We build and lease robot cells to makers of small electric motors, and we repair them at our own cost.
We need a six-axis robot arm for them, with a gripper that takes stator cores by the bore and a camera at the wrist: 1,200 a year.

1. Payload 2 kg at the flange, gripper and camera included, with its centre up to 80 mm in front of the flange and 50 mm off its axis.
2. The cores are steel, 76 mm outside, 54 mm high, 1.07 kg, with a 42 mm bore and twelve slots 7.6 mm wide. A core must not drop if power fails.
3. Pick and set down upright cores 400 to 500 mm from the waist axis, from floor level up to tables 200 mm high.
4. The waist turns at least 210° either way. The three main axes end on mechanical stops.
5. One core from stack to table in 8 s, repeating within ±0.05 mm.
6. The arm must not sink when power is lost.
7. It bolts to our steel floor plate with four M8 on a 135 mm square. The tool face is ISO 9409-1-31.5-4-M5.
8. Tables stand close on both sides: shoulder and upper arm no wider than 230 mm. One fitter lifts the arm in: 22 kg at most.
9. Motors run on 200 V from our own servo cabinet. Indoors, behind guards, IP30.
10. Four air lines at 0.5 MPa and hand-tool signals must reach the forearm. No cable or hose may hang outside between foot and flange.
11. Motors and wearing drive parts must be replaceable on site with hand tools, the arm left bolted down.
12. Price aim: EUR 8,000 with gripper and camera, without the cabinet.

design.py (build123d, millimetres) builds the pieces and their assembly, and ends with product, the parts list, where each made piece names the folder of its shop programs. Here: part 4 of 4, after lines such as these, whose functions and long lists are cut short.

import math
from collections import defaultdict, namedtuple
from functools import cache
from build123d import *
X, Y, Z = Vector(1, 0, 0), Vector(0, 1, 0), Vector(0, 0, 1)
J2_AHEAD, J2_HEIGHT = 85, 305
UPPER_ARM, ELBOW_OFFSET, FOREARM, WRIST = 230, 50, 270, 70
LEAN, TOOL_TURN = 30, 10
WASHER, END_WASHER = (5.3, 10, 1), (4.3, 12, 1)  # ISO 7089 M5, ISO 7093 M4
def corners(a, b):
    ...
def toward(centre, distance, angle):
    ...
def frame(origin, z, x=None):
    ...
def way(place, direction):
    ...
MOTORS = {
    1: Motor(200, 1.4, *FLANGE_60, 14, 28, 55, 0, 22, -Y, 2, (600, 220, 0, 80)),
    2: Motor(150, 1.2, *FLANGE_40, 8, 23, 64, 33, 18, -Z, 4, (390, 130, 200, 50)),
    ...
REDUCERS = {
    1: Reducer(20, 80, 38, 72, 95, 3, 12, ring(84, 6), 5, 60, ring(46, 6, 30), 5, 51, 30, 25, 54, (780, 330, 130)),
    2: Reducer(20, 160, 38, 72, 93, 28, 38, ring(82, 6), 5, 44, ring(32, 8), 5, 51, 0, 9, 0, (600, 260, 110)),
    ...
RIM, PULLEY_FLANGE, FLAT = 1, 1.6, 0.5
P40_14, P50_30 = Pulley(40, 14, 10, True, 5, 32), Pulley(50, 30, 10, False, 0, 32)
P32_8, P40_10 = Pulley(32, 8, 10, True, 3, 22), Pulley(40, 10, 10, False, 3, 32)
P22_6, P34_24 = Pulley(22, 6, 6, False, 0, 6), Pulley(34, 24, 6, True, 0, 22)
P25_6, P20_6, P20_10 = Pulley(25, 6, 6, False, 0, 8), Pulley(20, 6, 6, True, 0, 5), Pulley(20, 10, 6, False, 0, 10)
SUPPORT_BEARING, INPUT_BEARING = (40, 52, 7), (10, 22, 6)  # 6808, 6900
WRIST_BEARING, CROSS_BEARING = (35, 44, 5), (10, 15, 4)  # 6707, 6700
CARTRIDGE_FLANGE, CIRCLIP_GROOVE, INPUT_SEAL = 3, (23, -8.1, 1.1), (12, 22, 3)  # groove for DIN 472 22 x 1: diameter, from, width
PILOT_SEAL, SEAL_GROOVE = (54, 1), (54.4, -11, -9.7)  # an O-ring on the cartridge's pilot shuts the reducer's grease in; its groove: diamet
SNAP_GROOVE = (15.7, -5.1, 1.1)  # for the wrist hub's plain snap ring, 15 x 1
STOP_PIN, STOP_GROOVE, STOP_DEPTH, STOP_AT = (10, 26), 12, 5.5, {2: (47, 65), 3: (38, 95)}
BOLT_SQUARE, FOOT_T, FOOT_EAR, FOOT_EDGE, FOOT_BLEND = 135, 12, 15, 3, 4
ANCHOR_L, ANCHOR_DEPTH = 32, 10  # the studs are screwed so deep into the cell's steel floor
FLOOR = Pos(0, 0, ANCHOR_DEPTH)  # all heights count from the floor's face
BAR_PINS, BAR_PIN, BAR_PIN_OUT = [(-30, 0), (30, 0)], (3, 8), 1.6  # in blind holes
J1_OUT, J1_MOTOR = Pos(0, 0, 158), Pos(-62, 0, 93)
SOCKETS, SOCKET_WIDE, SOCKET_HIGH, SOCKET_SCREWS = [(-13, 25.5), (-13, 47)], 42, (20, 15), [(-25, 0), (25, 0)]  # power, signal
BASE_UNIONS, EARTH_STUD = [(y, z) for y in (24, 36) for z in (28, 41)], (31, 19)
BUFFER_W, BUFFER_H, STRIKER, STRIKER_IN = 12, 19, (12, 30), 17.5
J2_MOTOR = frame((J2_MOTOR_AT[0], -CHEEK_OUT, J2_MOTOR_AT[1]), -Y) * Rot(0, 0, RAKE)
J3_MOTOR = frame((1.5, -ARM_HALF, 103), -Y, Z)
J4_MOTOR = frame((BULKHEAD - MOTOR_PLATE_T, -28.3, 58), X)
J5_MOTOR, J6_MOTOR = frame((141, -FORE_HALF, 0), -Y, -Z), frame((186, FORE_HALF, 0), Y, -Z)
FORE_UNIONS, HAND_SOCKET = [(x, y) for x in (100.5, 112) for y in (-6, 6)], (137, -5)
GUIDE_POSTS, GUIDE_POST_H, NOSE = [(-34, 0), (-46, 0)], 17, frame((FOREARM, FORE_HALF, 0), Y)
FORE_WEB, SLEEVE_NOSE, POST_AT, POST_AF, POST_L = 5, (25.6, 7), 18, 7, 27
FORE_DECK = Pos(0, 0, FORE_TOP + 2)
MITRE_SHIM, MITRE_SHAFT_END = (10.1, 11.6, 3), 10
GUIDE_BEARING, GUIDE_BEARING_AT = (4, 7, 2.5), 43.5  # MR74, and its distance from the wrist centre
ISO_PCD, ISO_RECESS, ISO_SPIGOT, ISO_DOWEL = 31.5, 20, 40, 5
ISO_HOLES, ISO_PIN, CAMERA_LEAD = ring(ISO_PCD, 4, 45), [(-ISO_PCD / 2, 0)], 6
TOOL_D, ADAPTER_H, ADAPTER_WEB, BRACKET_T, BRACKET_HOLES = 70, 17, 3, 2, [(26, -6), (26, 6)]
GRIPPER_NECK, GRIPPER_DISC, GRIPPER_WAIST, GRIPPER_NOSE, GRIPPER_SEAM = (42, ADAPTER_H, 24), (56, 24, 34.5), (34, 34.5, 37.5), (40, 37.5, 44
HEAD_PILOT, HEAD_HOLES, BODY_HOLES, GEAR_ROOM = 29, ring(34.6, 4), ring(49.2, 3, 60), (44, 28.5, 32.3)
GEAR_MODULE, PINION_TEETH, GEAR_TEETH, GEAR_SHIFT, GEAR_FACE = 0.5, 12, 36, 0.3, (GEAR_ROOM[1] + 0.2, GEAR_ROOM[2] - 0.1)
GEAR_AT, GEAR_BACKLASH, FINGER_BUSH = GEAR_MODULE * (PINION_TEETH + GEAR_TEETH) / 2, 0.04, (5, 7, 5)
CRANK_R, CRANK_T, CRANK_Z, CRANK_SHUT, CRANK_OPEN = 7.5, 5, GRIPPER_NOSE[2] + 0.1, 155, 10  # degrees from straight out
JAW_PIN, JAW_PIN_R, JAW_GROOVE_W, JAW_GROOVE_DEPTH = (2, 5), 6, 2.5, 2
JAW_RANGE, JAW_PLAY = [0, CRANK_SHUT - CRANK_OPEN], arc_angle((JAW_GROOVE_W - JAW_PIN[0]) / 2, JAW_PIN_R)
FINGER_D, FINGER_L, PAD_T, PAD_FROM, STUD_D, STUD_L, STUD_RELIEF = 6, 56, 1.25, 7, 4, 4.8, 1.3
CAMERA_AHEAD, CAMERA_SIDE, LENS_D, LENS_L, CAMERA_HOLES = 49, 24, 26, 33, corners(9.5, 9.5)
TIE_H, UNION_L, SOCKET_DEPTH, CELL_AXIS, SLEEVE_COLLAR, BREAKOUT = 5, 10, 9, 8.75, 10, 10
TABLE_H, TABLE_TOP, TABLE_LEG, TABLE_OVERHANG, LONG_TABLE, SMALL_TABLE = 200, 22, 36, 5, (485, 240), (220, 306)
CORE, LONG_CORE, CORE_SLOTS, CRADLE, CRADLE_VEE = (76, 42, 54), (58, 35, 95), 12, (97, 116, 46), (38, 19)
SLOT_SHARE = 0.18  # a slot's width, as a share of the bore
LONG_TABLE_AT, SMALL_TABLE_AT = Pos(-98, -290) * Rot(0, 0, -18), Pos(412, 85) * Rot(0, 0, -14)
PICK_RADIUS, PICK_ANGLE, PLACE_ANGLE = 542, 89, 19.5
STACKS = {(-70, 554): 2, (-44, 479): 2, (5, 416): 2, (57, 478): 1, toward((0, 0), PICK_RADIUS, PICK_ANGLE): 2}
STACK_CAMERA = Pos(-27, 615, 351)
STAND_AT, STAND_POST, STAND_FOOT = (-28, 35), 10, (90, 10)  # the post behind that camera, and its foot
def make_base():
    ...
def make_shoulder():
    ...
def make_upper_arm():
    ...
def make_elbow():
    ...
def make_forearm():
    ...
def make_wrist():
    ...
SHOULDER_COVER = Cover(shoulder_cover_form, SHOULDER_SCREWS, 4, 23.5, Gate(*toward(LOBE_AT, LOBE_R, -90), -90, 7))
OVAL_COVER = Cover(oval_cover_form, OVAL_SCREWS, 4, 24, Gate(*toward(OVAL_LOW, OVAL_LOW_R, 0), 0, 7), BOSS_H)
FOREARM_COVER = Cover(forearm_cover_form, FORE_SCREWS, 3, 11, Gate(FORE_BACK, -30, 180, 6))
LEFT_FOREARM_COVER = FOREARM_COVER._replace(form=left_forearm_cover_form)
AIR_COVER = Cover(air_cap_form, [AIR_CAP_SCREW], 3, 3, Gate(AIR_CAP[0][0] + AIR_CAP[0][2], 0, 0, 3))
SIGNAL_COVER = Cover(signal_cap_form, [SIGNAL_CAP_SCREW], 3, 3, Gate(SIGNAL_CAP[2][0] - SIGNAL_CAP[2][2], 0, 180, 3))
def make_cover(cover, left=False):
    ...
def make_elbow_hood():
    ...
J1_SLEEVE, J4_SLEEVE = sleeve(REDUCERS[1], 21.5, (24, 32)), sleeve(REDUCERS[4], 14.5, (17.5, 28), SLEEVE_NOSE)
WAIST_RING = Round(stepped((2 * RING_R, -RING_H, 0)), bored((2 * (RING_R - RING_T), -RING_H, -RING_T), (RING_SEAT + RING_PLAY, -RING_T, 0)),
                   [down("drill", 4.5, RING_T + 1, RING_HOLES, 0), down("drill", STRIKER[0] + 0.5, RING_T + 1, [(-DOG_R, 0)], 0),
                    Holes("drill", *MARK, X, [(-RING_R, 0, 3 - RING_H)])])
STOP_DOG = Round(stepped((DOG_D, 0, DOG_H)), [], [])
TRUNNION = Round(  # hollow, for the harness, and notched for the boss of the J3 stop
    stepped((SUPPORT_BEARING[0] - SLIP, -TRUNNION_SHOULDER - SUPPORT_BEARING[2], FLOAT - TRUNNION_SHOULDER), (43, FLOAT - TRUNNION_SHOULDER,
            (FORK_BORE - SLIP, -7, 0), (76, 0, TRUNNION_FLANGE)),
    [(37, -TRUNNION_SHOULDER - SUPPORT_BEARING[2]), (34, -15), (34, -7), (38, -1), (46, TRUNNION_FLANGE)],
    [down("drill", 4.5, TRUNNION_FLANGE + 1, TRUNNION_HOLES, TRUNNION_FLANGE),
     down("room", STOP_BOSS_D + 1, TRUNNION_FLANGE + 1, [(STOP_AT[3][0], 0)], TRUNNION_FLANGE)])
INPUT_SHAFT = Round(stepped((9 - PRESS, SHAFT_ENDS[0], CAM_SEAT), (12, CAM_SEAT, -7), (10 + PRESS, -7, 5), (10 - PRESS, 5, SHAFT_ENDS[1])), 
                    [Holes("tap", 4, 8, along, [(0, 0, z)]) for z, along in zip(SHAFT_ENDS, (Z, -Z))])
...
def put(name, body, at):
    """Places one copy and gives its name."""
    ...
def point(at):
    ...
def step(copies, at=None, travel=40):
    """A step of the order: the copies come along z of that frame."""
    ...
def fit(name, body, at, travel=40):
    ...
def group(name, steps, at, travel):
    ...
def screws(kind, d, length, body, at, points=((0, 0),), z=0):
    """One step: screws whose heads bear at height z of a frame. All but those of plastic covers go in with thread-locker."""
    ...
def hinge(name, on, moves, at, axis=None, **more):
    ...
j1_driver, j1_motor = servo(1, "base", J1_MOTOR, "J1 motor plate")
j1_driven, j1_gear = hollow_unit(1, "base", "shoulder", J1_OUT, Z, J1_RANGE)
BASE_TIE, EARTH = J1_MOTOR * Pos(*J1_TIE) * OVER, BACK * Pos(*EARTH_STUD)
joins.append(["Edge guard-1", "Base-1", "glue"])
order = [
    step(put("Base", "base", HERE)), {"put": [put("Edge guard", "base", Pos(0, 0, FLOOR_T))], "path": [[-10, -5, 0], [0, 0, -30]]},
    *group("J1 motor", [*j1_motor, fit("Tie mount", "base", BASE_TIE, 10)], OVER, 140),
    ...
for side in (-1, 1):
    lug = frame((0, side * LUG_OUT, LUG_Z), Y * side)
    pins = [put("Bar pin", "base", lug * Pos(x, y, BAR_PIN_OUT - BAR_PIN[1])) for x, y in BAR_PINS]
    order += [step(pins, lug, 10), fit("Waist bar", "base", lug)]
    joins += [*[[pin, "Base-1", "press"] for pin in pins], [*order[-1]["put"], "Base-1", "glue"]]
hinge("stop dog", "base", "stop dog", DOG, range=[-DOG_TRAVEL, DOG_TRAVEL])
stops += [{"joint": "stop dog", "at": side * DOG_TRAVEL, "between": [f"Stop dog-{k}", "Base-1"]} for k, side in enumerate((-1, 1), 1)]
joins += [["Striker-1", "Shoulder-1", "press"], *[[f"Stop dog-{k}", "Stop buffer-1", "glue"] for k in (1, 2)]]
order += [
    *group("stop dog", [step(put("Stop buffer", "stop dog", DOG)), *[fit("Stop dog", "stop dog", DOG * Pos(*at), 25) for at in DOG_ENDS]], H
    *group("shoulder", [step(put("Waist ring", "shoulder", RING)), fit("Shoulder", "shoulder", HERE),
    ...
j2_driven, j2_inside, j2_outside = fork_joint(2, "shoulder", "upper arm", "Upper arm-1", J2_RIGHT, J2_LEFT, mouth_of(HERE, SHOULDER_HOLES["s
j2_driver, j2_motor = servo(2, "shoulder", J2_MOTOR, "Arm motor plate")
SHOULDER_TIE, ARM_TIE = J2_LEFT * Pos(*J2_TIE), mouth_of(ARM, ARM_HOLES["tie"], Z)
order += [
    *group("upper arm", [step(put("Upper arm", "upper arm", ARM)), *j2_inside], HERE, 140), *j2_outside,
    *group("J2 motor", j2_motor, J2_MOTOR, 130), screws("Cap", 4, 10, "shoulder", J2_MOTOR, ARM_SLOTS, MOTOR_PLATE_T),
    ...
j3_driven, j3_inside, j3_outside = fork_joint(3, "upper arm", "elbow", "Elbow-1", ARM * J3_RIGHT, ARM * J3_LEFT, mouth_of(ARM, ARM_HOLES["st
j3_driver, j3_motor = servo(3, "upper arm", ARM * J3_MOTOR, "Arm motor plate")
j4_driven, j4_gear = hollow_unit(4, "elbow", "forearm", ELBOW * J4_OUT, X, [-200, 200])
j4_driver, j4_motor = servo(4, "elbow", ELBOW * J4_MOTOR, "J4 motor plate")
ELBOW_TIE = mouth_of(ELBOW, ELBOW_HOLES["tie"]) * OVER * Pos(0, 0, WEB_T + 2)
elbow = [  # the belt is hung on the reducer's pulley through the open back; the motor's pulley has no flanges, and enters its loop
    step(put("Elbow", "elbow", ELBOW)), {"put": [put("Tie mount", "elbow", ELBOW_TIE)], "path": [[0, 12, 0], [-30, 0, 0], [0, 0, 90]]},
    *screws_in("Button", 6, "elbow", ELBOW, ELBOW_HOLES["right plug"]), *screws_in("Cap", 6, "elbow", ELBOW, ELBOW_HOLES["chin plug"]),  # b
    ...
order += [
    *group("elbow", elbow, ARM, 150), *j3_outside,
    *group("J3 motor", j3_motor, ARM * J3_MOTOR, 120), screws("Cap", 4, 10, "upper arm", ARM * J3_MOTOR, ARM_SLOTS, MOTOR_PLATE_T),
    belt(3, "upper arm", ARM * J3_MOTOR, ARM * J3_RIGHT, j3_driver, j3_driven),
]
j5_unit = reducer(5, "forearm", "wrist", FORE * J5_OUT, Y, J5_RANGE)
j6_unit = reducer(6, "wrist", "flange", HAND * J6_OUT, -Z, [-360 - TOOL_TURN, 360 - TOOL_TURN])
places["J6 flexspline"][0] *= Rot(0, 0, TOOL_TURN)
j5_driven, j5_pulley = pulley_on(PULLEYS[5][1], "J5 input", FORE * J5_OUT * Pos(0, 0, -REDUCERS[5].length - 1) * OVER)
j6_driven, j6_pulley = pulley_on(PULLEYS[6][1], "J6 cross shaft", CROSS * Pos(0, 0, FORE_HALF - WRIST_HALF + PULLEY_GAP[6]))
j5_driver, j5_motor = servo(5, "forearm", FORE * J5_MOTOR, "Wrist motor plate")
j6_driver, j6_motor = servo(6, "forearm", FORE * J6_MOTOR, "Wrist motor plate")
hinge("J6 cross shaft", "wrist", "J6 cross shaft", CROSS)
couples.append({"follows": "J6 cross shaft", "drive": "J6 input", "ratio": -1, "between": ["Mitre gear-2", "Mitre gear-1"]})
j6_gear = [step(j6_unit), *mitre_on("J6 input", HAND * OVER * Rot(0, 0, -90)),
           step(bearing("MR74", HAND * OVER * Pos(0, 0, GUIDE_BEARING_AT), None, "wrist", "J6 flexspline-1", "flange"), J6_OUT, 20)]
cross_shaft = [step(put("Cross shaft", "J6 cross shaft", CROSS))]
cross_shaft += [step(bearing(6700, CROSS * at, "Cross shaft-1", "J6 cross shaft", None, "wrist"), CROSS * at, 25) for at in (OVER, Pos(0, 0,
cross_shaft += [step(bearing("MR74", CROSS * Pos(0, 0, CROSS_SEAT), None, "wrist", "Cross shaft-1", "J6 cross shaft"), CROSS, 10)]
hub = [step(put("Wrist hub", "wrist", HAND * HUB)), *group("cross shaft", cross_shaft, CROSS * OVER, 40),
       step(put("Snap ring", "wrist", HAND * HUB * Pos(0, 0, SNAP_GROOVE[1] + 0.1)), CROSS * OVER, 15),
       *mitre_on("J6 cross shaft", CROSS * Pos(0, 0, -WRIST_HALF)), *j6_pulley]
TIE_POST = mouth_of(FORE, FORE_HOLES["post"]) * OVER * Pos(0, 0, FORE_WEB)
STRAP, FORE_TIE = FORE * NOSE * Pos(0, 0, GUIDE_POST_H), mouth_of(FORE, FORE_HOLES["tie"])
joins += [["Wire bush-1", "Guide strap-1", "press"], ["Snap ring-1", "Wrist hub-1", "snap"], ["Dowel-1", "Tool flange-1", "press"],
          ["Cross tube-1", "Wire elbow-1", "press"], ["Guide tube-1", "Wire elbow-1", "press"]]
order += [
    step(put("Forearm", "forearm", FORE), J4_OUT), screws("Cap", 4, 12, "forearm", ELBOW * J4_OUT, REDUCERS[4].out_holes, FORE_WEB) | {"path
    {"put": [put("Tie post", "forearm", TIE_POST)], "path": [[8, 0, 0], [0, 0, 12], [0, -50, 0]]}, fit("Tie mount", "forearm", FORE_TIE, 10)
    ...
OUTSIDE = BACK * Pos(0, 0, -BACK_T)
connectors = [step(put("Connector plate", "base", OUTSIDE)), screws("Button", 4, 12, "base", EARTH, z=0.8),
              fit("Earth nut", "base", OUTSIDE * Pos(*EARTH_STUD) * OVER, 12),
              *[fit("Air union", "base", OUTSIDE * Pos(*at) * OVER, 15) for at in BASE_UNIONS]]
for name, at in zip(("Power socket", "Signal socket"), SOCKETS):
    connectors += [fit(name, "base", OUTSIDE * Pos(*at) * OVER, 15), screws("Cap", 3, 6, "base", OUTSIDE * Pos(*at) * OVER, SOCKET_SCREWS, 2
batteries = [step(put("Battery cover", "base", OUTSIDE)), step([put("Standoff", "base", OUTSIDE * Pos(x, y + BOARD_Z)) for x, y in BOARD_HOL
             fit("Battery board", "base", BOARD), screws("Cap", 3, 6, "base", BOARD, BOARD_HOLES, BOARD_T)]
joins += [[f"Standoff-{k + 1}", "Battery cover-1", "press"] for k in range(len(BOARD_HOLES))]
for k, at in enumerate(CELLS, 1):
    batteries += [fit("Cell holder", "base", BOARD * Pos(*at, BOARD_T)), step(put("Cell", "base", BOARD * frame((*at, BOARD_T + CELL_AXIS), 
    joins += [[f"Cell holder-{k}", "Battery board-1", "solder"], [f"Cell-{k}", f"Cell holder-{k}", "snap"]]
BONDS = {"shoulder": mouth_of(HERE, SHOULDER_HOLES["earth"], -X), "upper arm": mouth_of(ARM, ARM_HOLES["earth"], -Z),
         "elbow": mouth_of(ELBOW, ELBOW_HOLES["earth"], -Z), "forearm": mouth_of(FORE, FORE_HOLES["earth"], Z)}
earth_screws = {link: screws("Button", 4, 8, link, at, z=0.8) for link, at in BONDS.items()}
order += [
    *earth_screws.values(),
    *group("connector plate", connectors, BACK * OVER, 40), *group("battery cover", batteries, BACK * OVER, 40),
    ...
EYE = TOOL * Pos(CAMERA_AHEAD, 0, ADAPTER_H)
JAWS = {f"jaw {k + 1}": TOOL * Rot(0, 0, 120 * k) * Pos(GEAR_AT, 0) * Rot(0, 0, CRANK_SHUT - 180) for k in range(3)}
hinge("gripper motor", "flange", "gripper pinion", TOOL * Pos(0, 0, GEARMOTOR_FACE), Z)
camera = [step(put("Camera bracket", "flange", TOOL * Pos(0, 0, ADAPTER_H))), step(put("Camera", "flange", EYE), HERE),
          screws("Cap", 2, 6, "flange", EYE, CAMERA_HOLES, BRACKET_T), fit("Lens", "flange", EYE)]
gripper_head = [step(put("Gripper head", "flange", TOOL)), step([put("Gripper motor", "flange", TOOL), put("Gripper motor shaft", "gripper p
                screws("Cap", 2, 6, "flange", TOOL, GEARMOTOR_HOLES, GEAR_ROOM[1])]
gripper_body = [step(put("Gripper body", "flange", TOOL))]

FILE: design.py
for k, (jaw, at) in enumerate(JAWS.items(), 1):
    hinge(jaw, "flange", jaw, at * Pos(0, 0, GRIPPER_NOSE[1]), Z, range=JAW_RANGE)
    stops += [{"joint": jaw, "at": end, "between": [f"Jaw pin-{k}", "Gripper body-1"]} for end in JAW_RANGE]
    bushes = [put("Finger bush", "flange", at * Pos(0, 0, z)) for z in (GEAR_ROOM[2], GRIPPER_NOSE[2] - FINGER_BUSH[2])]
    joins += [*[[bush, "Gripper body-1", "press"] for bush in bushes], [f"Finger pad-{k}", f"Finger-{k}", "glue"], [f"Jaw pin-{k}", f"Finger gear-{k}", "press"]]
    pinned = [step(put("Finger gear", jaw, at)), step(put("Jaw pin", jaw, at * Pos(GEAR_BLANK.holes[0].spots[0])), HERE, 10)]
    gripper_body += [step(bushes[0], HERE, 15), step(bushes[1], TOOL, 15), *group(f"finger gear {k}", pinned, HERE, 40), fit("Finger crank", jaw, at * Pos(0, 0, CRANK_Z), 10),
                     screws("Set", 2.5, 3, jaw, at * frame((FINGER_BUSH[0] / 2 - FLAT + 3, 0, CRANK_Z + CRANK_T / 2), X)),
                     *[fit(name, jaw, at * Pos(-CRANK_R, 0, CRANK_Z + CRANK_T), FINGER_L) for name in ("Finger", "Finger pad")]]
couples += [{"follows": "gripper motor", "drive": "jaw 1", "ratio": -GEAR_TEETH / PINION_TEETH, "between": ["Gripper motor shaft-1", "Finger gear-1"]},
            *[{"follows": f"jaw {k}", "drive": "gripper motor", "ratio": -PINION_TEETH / GEAR_TEETH, "between": [f"Finger gear-{k}", "Gripper motor shaft-1"]} for k in (2, 3)]]
order += [
    fit("Gripper adapter", "flange", TOOL), screws("Button", 5, 10, "flange", TOOL, ISO_HOLES, ADAPTER_WEB),
    *group("camera", camera, TOOL, 40), screws("Cap", 2, 6, "flange", TOOL, BRACKET_HOLES, ADAPTER_H + BRACKET_T),
    *group("gripper head", gripper_head, TOOL, 40), screws("Cap", 3, 14, "flange", TOOL, HEAD_HOLES, GEAR_ROOM[1] - 3.2),
    *group("gripper body", gripper_body, TOOL, 40), screws("Cap", 2, 8, "flange", TOOL, BODY_HOLES, GRIPPER_DISC[2] - 2.2),
]

# Anchors
for x, y in corners(BOLT_SQUARE / 2, BOLT_SQUARE / 2):
    sideways = {"path": [[0, 0, ANCHOR_L], [0, y, 0]]}
    order += [fit(name, "base", Pos(x, y, z)) | sideways for name, z in (("Anchor stud", -ANCHOR_DEPTH), ("Anchor washer", FOOT_T), ("Dome nut", FOOT_T + 1.6))]

# The work, and the camera over it
for name, grams in (("Long table top", 2700), ("Small table top", 1300), ("Table leg", 380)):
    bought(name, "steel work table", "#b9bbb8 paint", grams, prop=True)
bought("Cradle", "vee cradle for a stator core", "black plastic", 630, "acetal (POM)", prop=True)
bought("Stator core", "laminated stator core 76 x 54", "steel", 1070, prop=True)
bought("Long stator core", "laminated stator core 58 x 95", "steel", 950, prop=True)
CRADLE_AT = SMALL_TABLE_AT * Pos(51, -62, TABLE_H)
LYING = CRADLE[2] - CRADLE_VEE[1] + LONG_CORE[0] / 2 * math.hypot(*CRADLE_VEE) / CRADLE_VEE[0]
for name, size, at in (("Long table top", LONG_TABLE, LONG_TABLE_AT), ("Small table top", SMALL_TABLE, SMALL_TABLE_AT)):
    feet = corners(*[(side - TABLE_LEG) / 2 - TABLE_OVERHANG for side in size])
    order.append(step([put(name, "base", at), *[put("Table leg", "base", at * Pos(x, y)) for x, y in feet]], HERE))
order += [fit("Cradle", "base", CRADLE_AT),
          step(put("Long stator core", "base", CRADLE_AT * frame((-LONG_CORE[2] / 2, 0, LYING), X)), HERE),
          fit("Stator core", "base", LONG_TABLE_AT * Pos(113, -12, TABLE_H)),
          fit("Camera stand", "base", STACK_CAMERA), step(put("Camera", "base", STACK_CAMERA * OVER), HERE),
          screws("Cap", 2, 6, "base", STACK_CAMERA * OVER, CAMERA_HOLES, BRACKET_T), fit("Lens", "base", STACK_CAMERA * OVER)]
joins += [["Cradle-1", "Small table top-1", "rests"], ["Long stator core-1", "Cradle-1", "rests"], ["Stator core-1", "Long table top-1", "rests"]]
on_floor = ["Base-1", *[copy for copy in bodies["base"] if copy.startswith(("Anchor stud", "Table leg", "Camera stand"))]]
for k, (at, count) in enumerate(STACKS.items(), 1):
    stack, picked = Pos(*at) * Rot(0, 0, PICK_ANGLE), k == len(STACKS)
    order.append(fit("Stator core", "base", stack))
    on_floor += order[-1]["put"]
    if count > 1:
        order.append(fit("Stator core", "core" if picked else "base", stack * Pos(0, 0, CORE[2])))
        if not picked:
            joins.append([*order[-1]["put"], on_floor[-1], "rests"])
LIFT, SWING, GRIP_DEPTH = TABLE_H - CORE[2] + 10, PLACE_ANGLE - PICK_ANGLE, 45
joints.append({"name": "core", "type": "turn-slide", "on": "base", "moves": "core", "at": [0, 0, 0], "axis": [0, 0, 1], "loose": True,
               "range": {"slide": [0, LIFT], "turn": [SWING, 0]}, "after": {"core.slide": LIFT}})


# ---------------------------------------------------------------- One cycle: look into the cradle, fetch a core from the stacks, set it on the small table

def over_core(lift):
    """J2, J3 and J5 that hold the fingers upright in the bore of a core, lifted so far from its stack."""
    ahead, up = PICK_RADIUS - J2_AHEAD, 2 * CORE[2] + lift - GRIP_DEPTH + FINGER_L + CRANK_T + CRANK_Z + WRIST - J2_HEIGHT
    span, fore = math.hypot(ahead, up), math.hypot(FOREARM, ELBOW_OFFSET)
    arm = math.atan2(ahead, up) - math.acos((UPPER_ARM ** 2 + span ** 2 - fore ** 2) / (2 * UPPER_ARM * span))
    dip = math.degrees(math.atan2(UPPER_ARM * math.cos(arm) - up, ahead - UPPER_ARM * math.sin(arm)) + math.atan2(ELBOW_OFFSET, FOREARM))
    j2 = math.degrees(arm) + LEAN
    return {"J2": j2, "J3": dip - j2, "J5": -dip}


def opened(r):
    """The turn of the cranks that brings the fingers to radius r. They swing sideways as they open, so J6 turns to keep them facing three slots."""
    crank = math.degrees(math.acos((r ** 2 - GEAR_AT ** 2 - CRANK_R ** 2) / (2 * GEAR_AT * CRANK_R)))
    x, y = toward((GEAR_AT, 0), CRANK_R, crank)
    return {"jaw 1": CRANK_SHUT - crank, "J6": 180 - TOOL_TURN + 180 / CORE_SLOTS - math.degrees(math.atan2(y, x))}


# The fingers enter the bore 3 mm clear of its teeth, and open until each pad lies on both edges of a slot
BORE_R, PAD_R, ENTRY_GAP = CORE[1] / 2, FINGER_D / 2 + PAD_T, 3
ENTERING = opened(BORE_R - PAD_R - ENTRY_GAP)
SEATED = opened(BORE_R * math.sqrt(1 - SLOT_SHARE ** 2) - math.sqrt(PAD_R ** 2 - (SLOT_SHARE * BORE_R) ** 2))
show = [
    {"move": {"J1": 8, "J2": 22, "J3": -12, "J4": -30, "J5": -25}, "seconds": 0.7},
    {"move": {"J1": PICK_ANGLE, "J4": 0, **ENTERING, **over_core(LIFT)}, "seconds": 1},
    {"move": over_core(GRIP_DEPTH + 10), "seconds": 0.4}, {"move": over_core(0), "seconds": 0.3},
    {"move": SEATED, "seconds": 0.7},
    *[{"move": {**over_core(LIFT * k / 6), "core.slide": LIFT * k / 6}, "seconds": 0.12, "steady": True} for k in range(1, 7)],
    {"move": {"J1": PLACE_ANGLE, "core.turn": SWING}, "seconds": 0.9},
    {"move": {**over_core(LIFT - 10), "core.slide": LIFT - 10}, "seconds": 0.2},
    {"move": ENTERING, "seconds": 0.7}, {"move": over_core(LIFT + GRIP_DEPTH), "seconds": 0.3},
    {"move": {"jaw 1": 0, **{f"J{n}": 0 for n in MOTORS}}, "seconds": 1},
]


# ---------------------------------------------------------------- Wiring
# The controller stands in its own cabinet, with six servo amplifiers, the brake outputs and the two-channel stop circuit,
# which takes away motor and brake power together. It reaches the arm through two sockets behind the base:
#   power socket   200 V three-phase from each axis's amplifier: J1 1.4 A, J2 1.2, J3 0.9, J4 0.6, J5 and J6 0.4 (peaks three times that);
#                  24 V 0.3 A from a brake output each for J2, J3 and J5; an earth wire for each motor and each link, 0.06 ohm at most
#   signal socket  5 V 0.09 A and a screened RS-485 pair for each encoder, on a plug of its own;
#                  24 V 0.6 A, two inputs and three outputs for the hand socket; a screened Ethernet pair for the camera;
#                  24 V 0.1 A from a reversing driver for the gripper, whose current limit sets the grip and tells when the fingers bear
#   battery board  3.6 V 0.04 mA for each encoder, which keeps its turn count
# The 5 V and 24 V outputs are fused in the controller. Every single wire is insulated for 600 V, and every contact takes one wire.
# Four air lines at 0.5 MPa run with the wires to 4 mm unions under the forearm's dust cap. The motors' plugs pass the hollow shafts,
# so the harness is drawn back whole for a new J1 or J4 belt.
# Across the joints nothing binds or sheathes the harness: fine-stranded PTFE wires, thin pairs and 2 mm hoses lie loose and greased
# between two ties and fill under a third of the sleeves, so that each rolls by itself along its whole free length. That is 490 mm at J1
# and 350 at J4: 490 and 570 degrees a metre, where a hose bears 1000, a pair 1430 and a wire 2500. So a hose needs only 240 and 200 mm,
# which the stretches along the axes give with the easy bends at their ends.

def end_at(copy, by, at):
    return {"on": copy, "by": by, "at": point(at), "out": list(way(at, Z)), "row": list(way(at, X))}


def tie(at, bundle):
    mount = f"Tie mount-{places['Tie mount'].index(at) + 1}"
    return {"tie": mount, "at": point(at * Pos(0, 0, TIE_H + bundle / 2)), "along": list(way(at, X))}


def breakout(at, bundle):
    """Where a link's own leads leave the trunk, just ahead of its tie."""
    return {"at": via(at, (-BREAKOUT, 0, TIE_H + bundle / 2))[0], "along": list(way(at, X))}


def ring_at(screw, at):
    return {"on": screw, "by": "ring M4", "at": point(at), "out": list(way(at, X)), "row": list(way(at, Z))}


def inline(by, point, out, mate):
    return {"by": by, "body": "forearm", "at": via(FORE, point)[0], "out": [out, 0, 0], "row": [0, 0, 1], "mates": mate}


def flex(gauge, colour):
    return f"AWG{gauge} PTFE flex 600 V {colour}"

def screened_pair(start, end, nets, pins, amps):
    """pins: the first of three in a row at each end, the third for the screen."""
    cores = zip((*nets, "SCREEN"), ("white", "blue", "screen"), (amps, amps, 0))
    return {"kind": "2x0.05 screened twisted-pair robot cable, thin-wall PFA, spiral screen", "d": 1.4, "from": start, "to": end,
            "cores": [[net, str(pins[0] + k), str(pins[1] + k), *core] for k, (net, *core) in enumerate(cores)]}


def via(link, *points):
    return [[round(v, 1) for v in point(link * Pos(p))] for p in points]


MOTOR_AT = {1: J1_MOTOR, 2: J2_MOTOR, 3: ARM * J3_MOTOR, 4: ELBOW * J4_MOTOR, 5: FORE * J5_MOTOR, 6: FORE * J6_MOTOR}
# Under the left forearm cover, the tool's wires part so that the J6 belt comes off, and the hand socket is plugged after it is screwed in
TOOL_INLINE, HAND_INLINE = ("PicoBlade 5", (201, 52.5, 0)), ("PicoBlade 7", (104, 46.5, 8))
ends = {
    "board": {"board": "Battery board-1", "ref": "J1"}, "base earth": ring_at("Button screw M4x12-1", EARTH * Rot(0, 0, 180)),
    "tool": inline(*TOOL_INLINE, -1, "Wrist.arm"), "hand": inline(*HAND_INLINE, -1, "Hand.arm"),
    **{f"{link} earth": ring_at(*earth_screws[link]["put"], at) for link, at in BONDS.items()},
}
for k, socket in enumerate(("Power socket-1", "Signal socket-1")):
    for (name, plug), mouth in zip(PANEL_PLUGS[k].items(), panel_mouths(k)):
        ends[name] = end_at(socket, plug, OUTSIDE * Pos(*SOCKETS[k]) * OVER * mouth)
wires = [["PE", f"brakes.{k}", f"{link} earth.1", flex(20, "green-yellow")] for k, link in enumerate(("base", *BONDS), 7)]
cables = [screened_pair("io", "tool", ("ETH+", "ETH-"), (10, 3), 0.1)]
for k, (low, high) in enumerate(zip(BASE_UNIONS, FORE_UNIONS), 1):
    ends[f"air in {k}"] = end_at(f"Air union-{k + 4}", "fitting", OUTSIDE * Pos(*low, UNION_L))
    ends[f"air out {k}"] = end_at(f"Air union-{k}", "fitting", FORE * FORE_DECK * Pos(*high, -UNION_L) * OVER)
    cables.append({"kind": "PU hose 2x1.2", "d": 2, "from": f"air in {k}", "to": f"air out {k}"})
for n, motor in MOTORS.items():
    for name, (plug, mouth) in zip("me", motor_sockets(motor)):
        ends[f"{name}{n}"] = end_at(f"J{n} encoder-1", plug, MOTOR_AT[n] * mouth) | {"keyed": "by the length of its branch"}
    *phases, earth = 1, 2, motor.ways + 1, motor.ways + 2
    wires += [[f"{phase}{n}", f"motors.{4 * n - 4 + k}", f"m{n}.{pin}", flex(24 if n < 4 else 26, colour), motor.amps]
              for k, (phase, pin, colour) in enumerate(zip("UVW", phases, ("red", "white", "black")), 1)]
    wires += [["PE", f"motors.{4 * n}", f"m{n}.{earth}", flex(20, "green-yellow")],
              ["BAT", f"board.{n}", f"e{n}.6", flex(28, "orange"), 0.001], ["GND", f"board.{n + 6}", f"e{n}.7", flex(28, "brown"), 0.001]]
    wires += [[net, f"encoders.{5 * n - 5 + k}", f"e{n}.{k}", flex(28, colour), 0.09] for k, (net, colour) in enumerate((("ENC5V", "red"), ("ENC0V", "black")), 1)]
    cables.append(screened_pair("encoders", f"e{n}", (f"D{n}+", f"D{n}-"), (5 * n - 2, 3), 0.02))
for k, n in enumerate((2, 3, 5)):  # an empty pair of ways parts the brake from the phases, but not at J5, whose plug must pass the J4 sleeve
    wires += [[f"BRAKE{n}{sign}", f"brakes.{2 * k + pole}", f"m{n}.{MOTORS[n].ways * pole}", flex(28, "yellow"), 0.3] for pole, sign in enumerate("+-", 1)]
HAND_NETS, TOOL_NETS = ("HAND24V", "HAND0V", "OUT2", "OUT3", "OUT4", "IN3", "IN4"), ("GRIP+", "GRIP-")
CAMERA_NETS = {"ETH+": "white", "ETH-": "blue", "SCREEN": "black"}


def signals(nets, start, end, gauge=28, amps=0.6, skip=0):
    """A 24 V pair and its signal wires, pin for pin."""
    kinds = [[flex(gauge, colour), amps] for colour in ("red", "black")] + [[flex(gauge, "grey"), 0.05]] * len(nets)
    return [[net, f"{start}.{skip + k}", f"{end}.{k}", *kind] for k, (net, kind) in enumerate(zip(nets, kinds), 1)]


def camera_wires(start, end, skip=0):
    return [[net, f"{start}.{len(TOOL_NETS) + k}", f"{end}.{skip + k}", flex(32, colour), 0.1] for k, (net, colour) in enumerate(CAMERA_NETS.items(), 1)]


wires += signals(HAND_NETS, "io", "hand") + signals(TOOL_NETS, "io", "tool", amps=0.1, skip=len(HAND_NETS))
STACK_LEAD = STACK_CAMERA * OVER * CAMERA_SOCKET
POST_SIDE = STACK_CAMERA * Pos(STAND_AT[0], STAND_AT[1] + STAND_POST / 2 + 1.2)
# The five tool wires lie still in the wrist's tubes, which they fill to a third.
# J5 winds and unwinds a flat coil of them under the left cover, so that they bend and don't twist
J5_LOOP = [(x, 54, z) for r, angle in ((17, 160), (14, 120), (13, 75), (13, 30), (13, -15), (12, -60), (12, -105), (11, -150), (9, -195), (8, -240), (5, -285))
           for x, z in [toward((0, 0), r, angle)]]
harnesses = [{
    "name": "Arm", "after": "Hand socket-1", "ends": ends, "wires": wires, "cables": cables,
    "holds": {
        "inlet": {"at": point(Pos(-98, 28, 62)), "along": [0.5, 0.7, 0.5]},
        "base": tie(BASE_TIE, 11), "shoulder": tie(SHOULDER_TIE, 11), "arm": tie(ARM_TIE, 10), "elbow": tie(ELBOW_TIE, 10), "side": tie(FORE_TIE, 4),
        "J2 branches": breakout(SHOULDER_TIE, 11), "J3 branches": breakout(ARM_TIE, 10), "J4 branches": breakout(ELBOW_TIE, 10),
        "forearm": {"tie": "Tie post-1", "at": via(Pos(0, 0, (POST_AF + 8) / 2) * TIE_POST, (0, 0, POST_L - 3))[0], "along": [1, 0, 0]},
    },
    "runs": [
        *[[name, length, *via(HERE, (-104, -4, z)), "inlet"] for name, length, z in (("motors", 95, 26), ("brakes", 90, 32), ("io", 90, 42), ("encoders", 68, 50))],
        ["board", 85, *via(HERE, (-104, 6, 66), (-102, 4, 52)), "inlet"], ["base earth", 100, *via(HERE, (-122, 12, 19), (-104, 8, 30)), "inlet"],
        ["m1", 120, *via(HERE, (-78, -48, 30), (-100, -30, 38)), "inlet"], ["e1", 135, *via(HERE, (-80, -46, 32), (-102, -28, 40)), "inlet"],
        ["inlet", 48, *via(HERE, (-84, 40, 77)), "base"], *[[f"air in {k}", 125, *via(HERE, (-95, 42, 36), (-100, 44, 70)), "base"] for k in range(1, 5)],
        ["base", 490, *via(HERE, (-20, 46, 80), (22, 46, 72), (50, 36, 52), (56, 18, 30), (32, 4, 20), (8, 0, 28), (0, 0, 45), (0, 0, 95), (0, 0, 172), (2, 5, 190),
                           (8, 18, 201), (13, 36, 207), (15, 54, 217), (16, 70, 229), (20, 80, 243), (27, 83, 256)), "J2 branches"],
        ["m2", 85, *via(HERE, (0, 72, 238)), "J2 branches"], ["e2", 75, *via(HERE, (10, 70, 245)), "J2 branches"],
        ["shoulder earth", 75, *via(HERE, (30, 80, 238)), "J2 branches"], ["J2 branches", BREAKOUT, "shoulder"],
        ["shoulder", 280, *via(HERE, (64, 84, 288), (83, 66, 303)),
         *via(ARM, (0, 45, 0), (4, 22, 22), (16, 26, 52), (22, 50, 82), (21, 68, 102), (16, 78, 124)), "J3 branches"],
        ["m3", 75, *via(ARM, (5, 70, 108)), "J3 branches"], ["e3", 65, *via(ARM, (5, 68, 115)), "J3 branches"],
        ["upper arm earth", 75, *via(ARM, (-8, 73, 116), (5, 77, 112)), "J3 branches"], ["J3 branches", BREAKOUT, "arm"],
        ["arm", 168, *via(ARM, (6, 82, 192), (0, 74, 220)), *via(ELBOW, (-2, 52, 0), (-3, 28, 2), (6, 8, 5)), "J4 branches"],
        ["m4", 100, *via(ELBOW, (-26, 16, 46), (-18, 18, 22), (2, 6, 8)), "J4 branches"], ["e4", 115, *via(ELBOW, (-26, 16, 54), (-20, 20, 24), (2, 6, 8)), "J4 branches"],
        ["elbow earth", 75, *via(ELBOW, (18, 36, 32), (6, 14, 12)), "J4 branches"], ["J4 branches", BREAKOUT, "elbow"],
        ["elbow", 350, *via(ELBOW, (45, 4, 0), (48, 10, -12), (38, 16, -26), (8, 20, -36), (-20, 20, -28), (-36, 18, 0), (-38, 14, 28), (-32, 9, 48),
                            (-14, 5, 55), (8, 1, 51), (25, 0, 50), (50, 0, 50), (78, 0, 49)), "forearm"],
        *[[f"air out {k}", length, "forearm"] for k, length in enumerate((62, 62, 50, 50), 1)],
        ["hand", 80, *via(FORE, (91, 41, 8), (100, 24, 2), (114, 10, -6)), "forearm"], ["forearm earth", 50, *via(FORE, (107, 28, -13), (115, 10, -9)), "forearm"],
        ["m5", 85, *via(FORE, (126, 43, -34), (114, 40, -19), (116, 14, -10)), "forearm"], ["e5", 100, *via(FORE, (130, 42, -38), (113, 38, -19), (116, 14, -10)), "forearm"],
        ["m6", 105, *via(FORE, (172, -12, -36), (130, -4, -28), (117, 0, -16)), "forearm"], ["e6", 100, *via(FORE, (166, -8, -38), (130, -2, -28), (117, 0, -16)), "forearm"],
        {"via": ["forearm", 80, *via(FORE, (115, 10, -4), (106, 26, 8), (106, 36, 20)), "side", 85, *via(FORE, (148, 42, 24), (168, 51, 10), (186, 53, 1)), "tool"], "cover": "ties"},
    ],
}, {
    "name": "Hand", "after": "Hand socket-1", "wires": signals(HAND_NETS, "arm", "socket"),
    "ends": {"arm": inline(*HAND_INLINE, 1, "Arm.hand"), "socket": end_at("Hand socket-1", "lead", FORE * FORE_DECK * Pos(*HAND_SOCKET, -7) * OVER)},
    "runs": [["arm", 80, *via(FORE, (116, 40, 10), (116, 16, 18), (128, 0, 24)), "socket"]],
}, {
    "name": "Wrist", "after": "Slip ring rotor-1", "wires": signals(TOOL_NETS, "arm", "ring", 32, 0.1) + camera_wires("arm", "ring", len(TOOL_NETS)),
    "ends": {"arm": inline(*TOOL_INLINE, 1, "Arm.tool") | {"fitted_in_place": True}, "ring": end_at("Slip ring rotor-1", "lead", TOOL_ZERO * ROTOR_LEADS)},
    "holds": {name: {"tie": "Guide strap-1", "at": via(STRAP, (x, 0, GUIDE_STRAP.thickness + 1.2))[0], "along": [1, 0, 0]} for name, x in STRAP_TIES.items()},
    "runs": [{"via": ["arm", 12, "plug", 32, "wrist", 205, *via(HAND, *J5_LOOP, (0, 50, 0), (0, 40, 0), (0, 6, 0), (0, 1.8, -1.8), (0, 0, -6), (0, 0, -35)), "ring"],
              "cover": "twisted"}],
}, {
    "name": "Tool", "after": "Gripper adapter-1", "wires": signals(TOOL_NETS, "ring", "gripper", 32, 0.1) + camera_wires("ring", "camera"),
    "ends": {"ring": end_at("Slip ring case-1", "JST SH 5", TOOL * TOOL_SOCKET) | {"after": "@tool flange"},
             "gripper": end_at("Gripper motor-1", "JST SH 2", TOOL * GRIPPER_SOCKET), "camera": end_at("Camera-1", "JST SH 3", EYE * CAMERA_SOCKET)},
    "runs": [["ring", 56, *via(TOOL, (-3, 2, 0), (-7, 1, -1), (-6, -5, -2), (0, -8, -2), (6, -5, -2), (8, 1, -2), (4, 6, -2)), "gripper"],
             {"via": ["ring", 72, *via(TOOL, (-2, 1, 2), (-7, 0, 3), (-6, -6, 3), (1, -8, 3), (7, -4, 4.5), (13, 0, 4.6), (20, 0, CAMERA_LEAD)), "camera"], "cover": "twisted"}],
}, {
    "name": "Stack camera",  # its lead goes down the post, and on to the vision computer
    "ends": {"camera": end_at("Camera-2", "JST SH 3", STACK_LEAD), "computer": {"by": "open", "at": via(POST_SIDE, (0, 75, -349))[0], "out": [0, -1, 0]}},
    "holds": {name: {"tie": "Camera stand-1", "at": via(POST_SIDE, (0, 0, z))[0], "along": [0, 0, -1]} for name, z in (("top", -50), ("middle", -175), ("foot", -300))},
    "cables": [{"kind": "single-pair Ethernet cable with power", "d": 2.2, "from": "camera", "to": "computer", "amps": 0.1}],
    "runs": [["camera", 110, *via(STACK_CAMERA, (-34, 6, 6), (-42, 32, -14)), "top", 125, "middle", 125, "foot", 108, *via(POST_SIDE, (0, 14, -332), (0, 44, -338)), "computer"]],
}]


def copies(name, piece):
    return [FLOOR * at * piece for at in places[name]]


if __name__ == "__main__":
    assembly = Compound(children=[
        *copies("Base", make_base()),  # Base
        *copies("Shoulder", make_shoulder()),  # Shoulder
        *copies("Upper arm", make_upper_arm()),  # Upper arm
        *copies("Elbow", make_elbow()),  # Elbow
        *copies("Forearm", make_forearm()),  # Forearm
        *copies("Wrist", make_wrist()),  # Wrist
        *copies("Right shoulder cover", make_cover(SHOULDER_COVER)),  # Right shoulder cover
        *copies("Left shoulder cover", make_cover(SHOULDER_COVER, left=True)),  # Left shoulder cover
        *copies("Arm cover", make_cover(OVAL_COVER)),  # Arm cover
        *copies("Left arm cover", make_cover(OVAL_COVER, left=True)),  # Left arm cover
        *copies("Elbow hood", make_elbow_hood()),  # Elbow hood
        *copies("Right forearm cover", make_cover(FOREARM_COVER)),  # Right forearm cover
        *copies("Left forearm cover", make_cover(LEFT_FOREARM_COVER, left=True)),  # Left forearm cover
        *copies("Air cap", make_cover(AIR_COVER)),  # Air cap
        *copies("Signal cap", make_cover(SIGNAL_COVER)),  # Signal cap
        *copies("J1 motor plate", make_plate(J1_PLATE)),  # J1 motor plate
        *copies("Arm motor plate", make_plate(ARM_PLATE)),  # Arm motor plate
        *copies("J4 motor plate", make_plate(J4_PLATE)),  # J4 motor plate
        *copies("Wrist motor plate", make_plate(WRIST_PLATE)),  # Wrist motor plate
        *copies("Guide strap", make_plate(GUIDE_STRAP)),  # Guide strap
        *copies("Bottom plate", make_plate(BOTTOM)),  # Bottom plate
        *copies("Connector plate", make_plate(CONNECTORS)),  # Connector plate
        *copies("Battery cover", make_plate(BATTERY_DOOR)),  # Battery cover
        *copies("J2 cartridge", make_cartridge(REDUCERS[2])),  # J2 cartridge
        *copies("J3 cartridge", make_cartridge(REDUCERS[3])),  # J3 cartridge
        *copies("Trunnion", make_round(TRUNNION)),  # Trunnion
        *copies("Wrist hub", make_round(WRIST_HUB)),  # Wrist hub
        *copies("Gripper adapter", make_round(ADAPTER)),  # Gripper adapter
        *copies("Wrist collar", make_wrist_collar()),  # Wrist collar
        *copies("Gripper head", make_round(GRIPPER_HEAD)),  # Gripper head
        *copies("Gripper body", make_gripper_body()),  # Gripper body
        *copies("Finger gear", make_finger_gear()),  # Finger gear
        *copies("Finger crank", make_plate(FINGER_CRANK)),  # Finger crank
        *copies("Input shaft", make_round(INPUT_SHAFT, INPUT_FLATS, INPUT_KEY)),  # Input shaft
        *copies("Cross shaft", make_round(CROSS_SHAFT, CROSS_FLATS)),  # Cross shaft
        *copies("J1 cable sleeve", make_round(J1_SLEEVE)),  # J1 cable sleeve
        *copies("J4 cable sleeve", make_round(J4_SLEEVE)),  # J4 cable sleeve
        *copies("Wire bush", make_round(WIRE_BUSH)),  # Wire bush
        *copies("Guide tube", make_guide_tube()),  # Guide tube
        *copies("Cross tube", make_round(GUIDE_TUBE)),  # Cross tube
        *copies("Wire elbow", make_wire_elbow()),  # Wire elbow
        *copies("Stop dog", make_round(STOP_DOG)),  # Stop dog
        *copies("Stop buffer", make_stop_buffer()),  # Stop buffer
        *copies("Waist ring", make_round(WAIST_RING)),  # Waist ring
        *copies("Waist bar", make_plate(WAIST_BAR)),  # Waist bar
        *copies("Shoulder lid", make_plate(SHOULDER_LID)),  # Shoulder lid
        *copies("Tool flange", make_tool_flange()),  # Tool flange
        *copies("Camera bracket", make_plate(CAMERA_BRACKET)),  # Camera bracket
        *copies("Finger", make_round(FINGER)),  # Finger
        *copies("Battery board", make_battery_board()),  # Battery board
        *copies("J1 motor stator", make_stator(MOTORS[1])),  # J1 motor stator
        *copies("J1 motor rotor", make_rotor(1)),  # J1 motor rotor
        *copies("J1 encoder", make_encoder(MOTORS[1])),  # J1 encoder
        *copies("J2 motor stator", make_stator(MOTORS[2])),  # J2 motor stator
        *copies("J2 motor rotor", make_rotor(2)),  # J2 motor rotor
        *copies("J2 brake", make_brake(MOTORS[2])),  # J2 brake
        *copies("J2 encoder", make_encoder(MOTORS[2])),  # J2 encoder
        *copies("J3 motor stator", make_stator(MOTORS[3])),  # J3 motor stator
        *copies("J3 motor rotor", make_rotor(3)),  # J3 motor rotor
        *copies("J3 brake", make_brake(MOTORS[3])),  # J3 brake
        *copies("J3 encoder", make_encoder(MOTORS[3])),  # J3 encoder
        *copies("J4 motor stator", make_stator(MOTORS[4])),  # J4 motor stator
        *copies("J4 motor rotor", make_rotor(4)),  # J4 motor rotor
        *copies("J4 encoder", make_encoder(MOTORS[4])),  # J4 encoder
        *copies("J5 motor stator", make_stator(MOTORS[5])),  # J5 motor stator
        *copies("J5 motor rotor", make_rotor(5)),  # J5 motor rotor

        *copies("J5 brake", make_brake(MOTORS[5])),  # J5 brake
        *copies("J5 encoder", make_encoder(MOTORS[5])),  # J5 encoder
        *copies("J6 motor stator", make_stator(MOTORS[6])),  # J6 motor stator
        *copies("J6 motor rotor", make_rotor(6)),  # J6 motor rotor
        *copies("J6 encoder", make_encoder(MOTORS[6])),  # J6 encoder
        *copies("J1 circular spline", make_circular_spline(REDUCERS[1])),  # J1 circular spline
        *copies("J1 flexspline", make_flexspline(REDUCERS[1])),  # J1 flexspline
        *copies("J1 wave generator", make_wave_generator(REDUCERS[1])),  # J1 wave generator
        *copies("J1 output seal", make_lip_seal(REDUCERS[1].out, REDUCERS[1].out + 6, 2)),  # J1 output seal
        *copies("J2 circular spline", make_circular_spline(REDUCERS[2])),  # J2 circular spline
        *copies("J2 flexspline", make_flexspline(REDUCERS[2])),  # J2 flexspline
        *copies("J2 wave generator", make_wave_generator(REDUCERS[2])),  # J2 wave generator
        *copies("J2 output seal", make_lip_seal(REDUCERS[2].out, REDUCERS[2].out + 6, 2)),  # J2 output seal
        *copies("J3 circular spline", make_circular_spline(REDUCERS[3])),  # J3 circular spline
        *copies("J3 flexspline", make_flexspline(REDUCERS[3])),  # J3 flexspline
        *copies("J3 wave generator", make_wave_generator(REDUCERS[3])),  # J3 wave generator
        *copies("J3 output seal", make_lip_seal(REDUCERS[3].out, REDUCERS[3].out + 6, 2)),  # J3 output seal
        *copies("J4 circular spline", make_circular_spline(REDUCERS[4])),  # J4 circular spline
        *copies("J4 flexspline", make_flexspline(REDUCERS[4])),  # J4 flexspline
        *copies("J4 wave generator", make_wave_generator(REDUCERS[4])),  # J4 wave generator
        *copies("J4 output seal", make_lip_seal(REDUCERS[4].out, REDUCERS[4].out + 6, 2)),  # J4 output seal
        *copies("J5 circular spline", make_circular_spline(REDUCERS[5])),  # J5 circular spline
        *copies("J5 flexspline", make_flexspline(REDUCERS[5])),  # J5 flexspline
        *copies("J5 wave generator", make_wave_generator(REDUCERS[5])),  # J5 wave generator
        *copies("J5 output seal", make_lip_seal(REDUCERS[5].out, REDUCERS[5].out + 6, 2)),  # J5 output seal
        *copies("J6 circular spline", make_circular_spline(REDUCERS[6])),  # J6 circular spline
        *copies("J6 flexspline", make_flexspline(REDUCERS[6])),  # J6 flexspline
        *copies("J6 wave generator", make_wave_generator(REDUCERS[6])),  # J6 wave generator
        *copies("J6 output seal", make_lip_seal(REDUCERS[6].out, REDUCERS[6].out + 6, 2)),  # J6 output seal
        *copies("Bearing 6808 inner", make_inner_ring(*SUPPORT_BEARING)),  # Bearing 6808 inner
        *copies("Bearing 6707 inner", make_inner_ring(*WRIST_BEARING)),  # Bearing 6707 inner
        *copies("Bearing 6900 inner", make_inner_ring(*INPUT_BEARING, ridge=0)),  # Bearing 6900 inner
        *copies("Bearing 6700 inner", make_inner_ring(*CROSS_BEARING)),  # Bearing 6700 inner
        *copies("Bearing 6808 outer", make_outer_ring(*SUPPORT_BEARING)),  # Bearing 6808 outer
        *copies("Bearing 6707 outer", make_outer_ring(*WRIST_BEARING)),  # Bearing 6707 outer
        *copies("Bearing 6900 outer", make_outer_ring(*INPUT_BEARING, ridge=0)),  # Bearing 6900 outer
        *copies("Bearing 6700 outer", make_outer_ring(*CROSS_BEARING)),  # Bearing 6700 outer
        *copies("Bearing MR74 inner", make_inner_ring(*GUIDE_BEARING)),  # Bearing MR74 inner
        *copies("Bearing MR74 outer", make_outer_ring(*GUIDE_BEARING)),  # Bearing MR74 outer
        *copies("Pulley 40T bore 14", make_pulley(P40_14)),  # Pulley 40T bore 14
        *copies("Pulley 50T bore 30", make_pulley(P50_30)),  # Pulley 50T bore 30
        *copies("Pulley 32T bore 8", make_pulley(P32_8)),  # Pulley 32T bore 8
        *copies("Pulley 40T bore 10", make_pulley(P40_10)),  # Pulley 40T bore 10
        *copies("Pulley 22T bore 6", make_pulley(P22_6)),  # Pulley 22T bore 6
        *copies("Pulley 34T bore 24", make_pulley(P34_24)),  # Pulley 34T bore 24
        *copies("Pulley 25T bore 6", make_pulley(P25_6)),  # Pulley 25T bore 6
        *copies("Pulley 20T bore 6", make_pulley(P20_6)),  # Pulley 20T bore 6
        *copies("Pulley 20T bore 10", make_pulley(P20_10)),  # Pulley 20T bore 10
        *copies("Input seal", make_lip_seal(*INPUT_SEAL)),  # Input seal
        *copies("Pilot seal", make_o_ring(*PILOT_SEAL)),  # Pilot seal
        *copies("Circlip", make_circlip(18.5, CIRCLIP_GROOVE[0])),  # Circlip
        *copies("Snap ring", make_circlip(13.1, SNAP_GROOVE[0])),  # Snap ring
        *copies("Mitre shim", make_ring(*MITRE_SHIM)),  # Mitre shim
        *copies("Key", make_key(P40_10.key)),  # Key
        *copies("Pulley spacer", make_ring(10.1, 13, 3)),  # Pulley spacer
        *copies("End washer", make_ring(*END_WASHER)),  # End washer
        *copies("Washer", make_ring(*WASHER)),  # Washer
        *copies("Stop pin", make_dowel(*STOP_PIN)),  # Stop pin
        *copies("Slip ring case", make_slip_ring_case()),  # Slip ring case
        *copies("Slip ring rotor", make_slip_ring_rotor()),  # Slip ring rotor
        *copies("Mitre gear", make_mitre_gear()),  # Mitre gear
        *copies("Tie mount", make_tie_mount()),  # Tie mount
        *copies("Edge guard", make_edge_guard()),  # Edge guard
        *copies("Air union", make_air_union()),  # Air union
        *copies("Power socket", make_panel_socket(0)),  # Power socket
        *copies("Signal socket", make_panel_socket(1)),  # Signal socket
        *copies("Hand socket", make_hand_socket()),  # Hand socket
        *copies("Spacer", make_ring(3.2, 6, GUIDE_POST_H)),  # Spacer
        *copies("Tie post", make_tie_post()),  # Tie post
        *copies("Cell", make_cell()),  # Cell
        *copies("Cell holder", make_cell_holder()),  # Cell holder
        *copies("Gripper motor", make_gearmotor()),  # Gripper motor
        *copies("Gripper motor shaft", make_gearmotor_shaft()),  # Gripper motor shaft
        *copies("Finger bush", make_ring(*FINGER_BUSH)),  # Finger bush
        *copies("Jaw pin", make_spring_pin(*JAW_PIN)),  # Jaw pin
        *copies("Camera stand", make_camera_stand()),  # Camera stand
        *copies("Finger pad", make_finger_pad()),  # Finger pad
        *copies("Camera", make_camera()),  # Camera
        *copies("Lens", make_lens()),  # Lens
        *copies("Standoff", make_ring(3, 4.2, 8)),  # Standoff
        *copies("Earth nut", make_nut(4)),  # Earth nut
        *copies("Striker", make_dowel(*STRIKER)),  # Striker
        *copies("Dowel", make_dowel(ISO_DOWEL, 10)),  # Dowel
        *copies("Anchor stud", make_dowel(8, ANCHOR_L)),  # Anchor stud
        *copies("Anchor washer", make_ring(8.4, 16, 1.6)),  # Anchor washer
        *copies("Dome nut", make_dome_nut()),  # Dome nut
        *copies("Set screw M4x6", make_set_screw(4, 6)),  # Set screw M4x6
        *copies("Button screw M5x10", make_button_screw(5, 10)),  # Button screw M5x10
        *copies("Cap screw M4x10", make_cap_screw(4, 10)),  # Cap screw M4x10
        *copies("Cap screw M5x16", make_cap_screw(5, 16)),  # Cap screw M5x16
        *copies("J1 belt", make_belt(1, spans[1])),  # J1 belt
        *copies("Bar pin", make_dowel(*BAR_PIN, edge=0.3)),  # Bar pin
        *copies("Button screw M4x8", make_button_screw(4, 8)),  # Button screw M4x8
        *copies("Cap screw M5x20", make_cap_screw(5, 20)),  # Cap screw M5x20
        *copies("Button screw M4x10", make_button_screw(4, 10)),  # Button screw M4x10
        *copies("J2 belt", make_belt(2, spans[2])),  # J2 belt
        *copies("Cap screw M5x6", make_cap_screw(5, 6)),  # Cap screw M5x6
        *copies("Button screw M3x6", make_button_screw(3, 6)),  # Button screw M3x6
        *copies("Cap screw M3x6", make_cap_screw(3, 6)),  # Cap screw M3x6
        *copies("Cap screw M4x20", make_cap_screw(4, 20)),  # Cap screw M4x20
        *copies("Set screw M2.5x3", make_set_screw(2.5, 3)),  # Set screw M2.5x3
        *copies("Set screw M3x4", make_set_screw(3, 4)),  # Set screw M3x4
        *copies("Cap screw M3x10", make_cap_screw(3, 10)),  # Cap screw M3x10
        *copies("J4 belt", make_belt(4, spans[4])),  # J4 belt
        *copies("J3 belt", make_belt(3, spans[3])),  # J3 belt
        *copies("Cap screw M4x12", make_cap_screw(4, 12)),  # Cap screw M4x12
        *copies("Cap screw M3x8", make_cap_screw(3, 8)),  # Cap screw M3x8
        *copies("Cap screw M3x16", make_cap_screw(3, 16)),  # Cap screw M3x16
        *copies("Cap screw M4x8", make_cap_screw(4, 8)),  # Cap screw M4x8
        *copies("J5 belt", make_belt(5, spans[5])),  # J5 belt
        *copies("J6 belt", make_belt(6, spans[6])),  # J6 belt
        *copies("Cap screw M3x25", make_cap_screw(3, 25)),  # Cap screw M3x25
        *copies("Button screw M4x12", make_button_screw(4, 12)),  # Button screw M4x12
        *copies("Cap screw M4x30", make_cap_screw(4, 30)),  # Cap screw M4x30
        *copies("Cap screw M4x25", make_cap_screw(4, 25)),  # Cap screw M4x25
        *copies("Button screw M4x6", make_button_screw(4, 6)),  # Button screw M4x6
        *copies("Cap screw M5x8", make_cap_screw(5, 8)),  # Cap screw M5x8
        *copies("Cap screw M2x8", make_cap_screw(2, 8)),  # Cap screw M2x8
        *copies("Cap screw M2x6", make_cap_screw(2, 6)),  # Cap screw M2x6
        *copies("Cap screw M3x14", make_cap_screw(3, 14)),  # Cap screw M3x14
        *copies("Cap screw M4x6", make_cap_screw(4, 6)),  # Cap screw M4x6
        *copies("Button screw M3x10", make_button_screw(3, 10)),  # Button screw M3x10
        *copies("Long table top", make_table_top(*LONG_TABLE)),  # Long table top
        *copies("Small table top", make_table_top(*SMALL_TABLE)),  # Small table top
        *copies("Table leg", make_table_leg()),  # Table leg
        *copies("Cradle", make_cradle()),  # Cradle
        *copies("Stator core", make_core(*CORE)),  # Stator core
        *copies("Long stator core", make_core(*LONG_CORE)),  # Long stator core
    ])

    # Newton metres at the joint, rated and peak (the lower of motor times gearing and the reducer's limit), and degrees a second
    RATINGS = {1: (34, 74, 300), 2: (40, 92, 150), 3: (22, 43, 300), 4: (8.5, 25, 450), 5: (5, 11, 450), 6: (3.1, 8.3, 720)}
    product = {
        "name": "Six-axis robot arm, 2 kg, with bore gripper and wrist camera",
        "yearly": 1200,
        "pieces": pieces,
        "bodies": dict(bodies),
        "joins": joins,
        "joints": joints,
        "stops": stops,
        "couples": couples,
        "followers": [{"joint": "stop dog", "between": [f"Stop dog-{k}", "Striker-1"], "pushed": True} for k in (1, 2)],
        "drives": [{"joint": f"J{n}", "by": [f"J{n} motor stator-1", f"J{n} motor rotor-1"], "rated": rated, "peak": peak, "speed": speed,
                    "brake": bool(MOTORS[n].brake), **({"with": "J5"} if n == 6 else {})} for n, (rated, peak, speed) in RATINGS.items()]
        + [{"joint": "jaw 1", "by": ["Gripper motor-1", "Gripper motor shaft-1"], "rated": 0.27, "peak": 0.48, "speed": 88, "brake": False}],  # all three jaws together
        "tools": [{"on": "Tool flange-1", "at": point(TOOL), "payload_kg": 2}],
        "harnesses": harnesses,
        "order": order,
        "show": show,
        "stands": False,
        "mounted": on_floor,
        "spec": {"grams": 19500, "volts": 200, "ip": 30, "mates": [["Tool flange-1", "PCD 31.5"], ["Base-1", "holes 135"]]},
    }
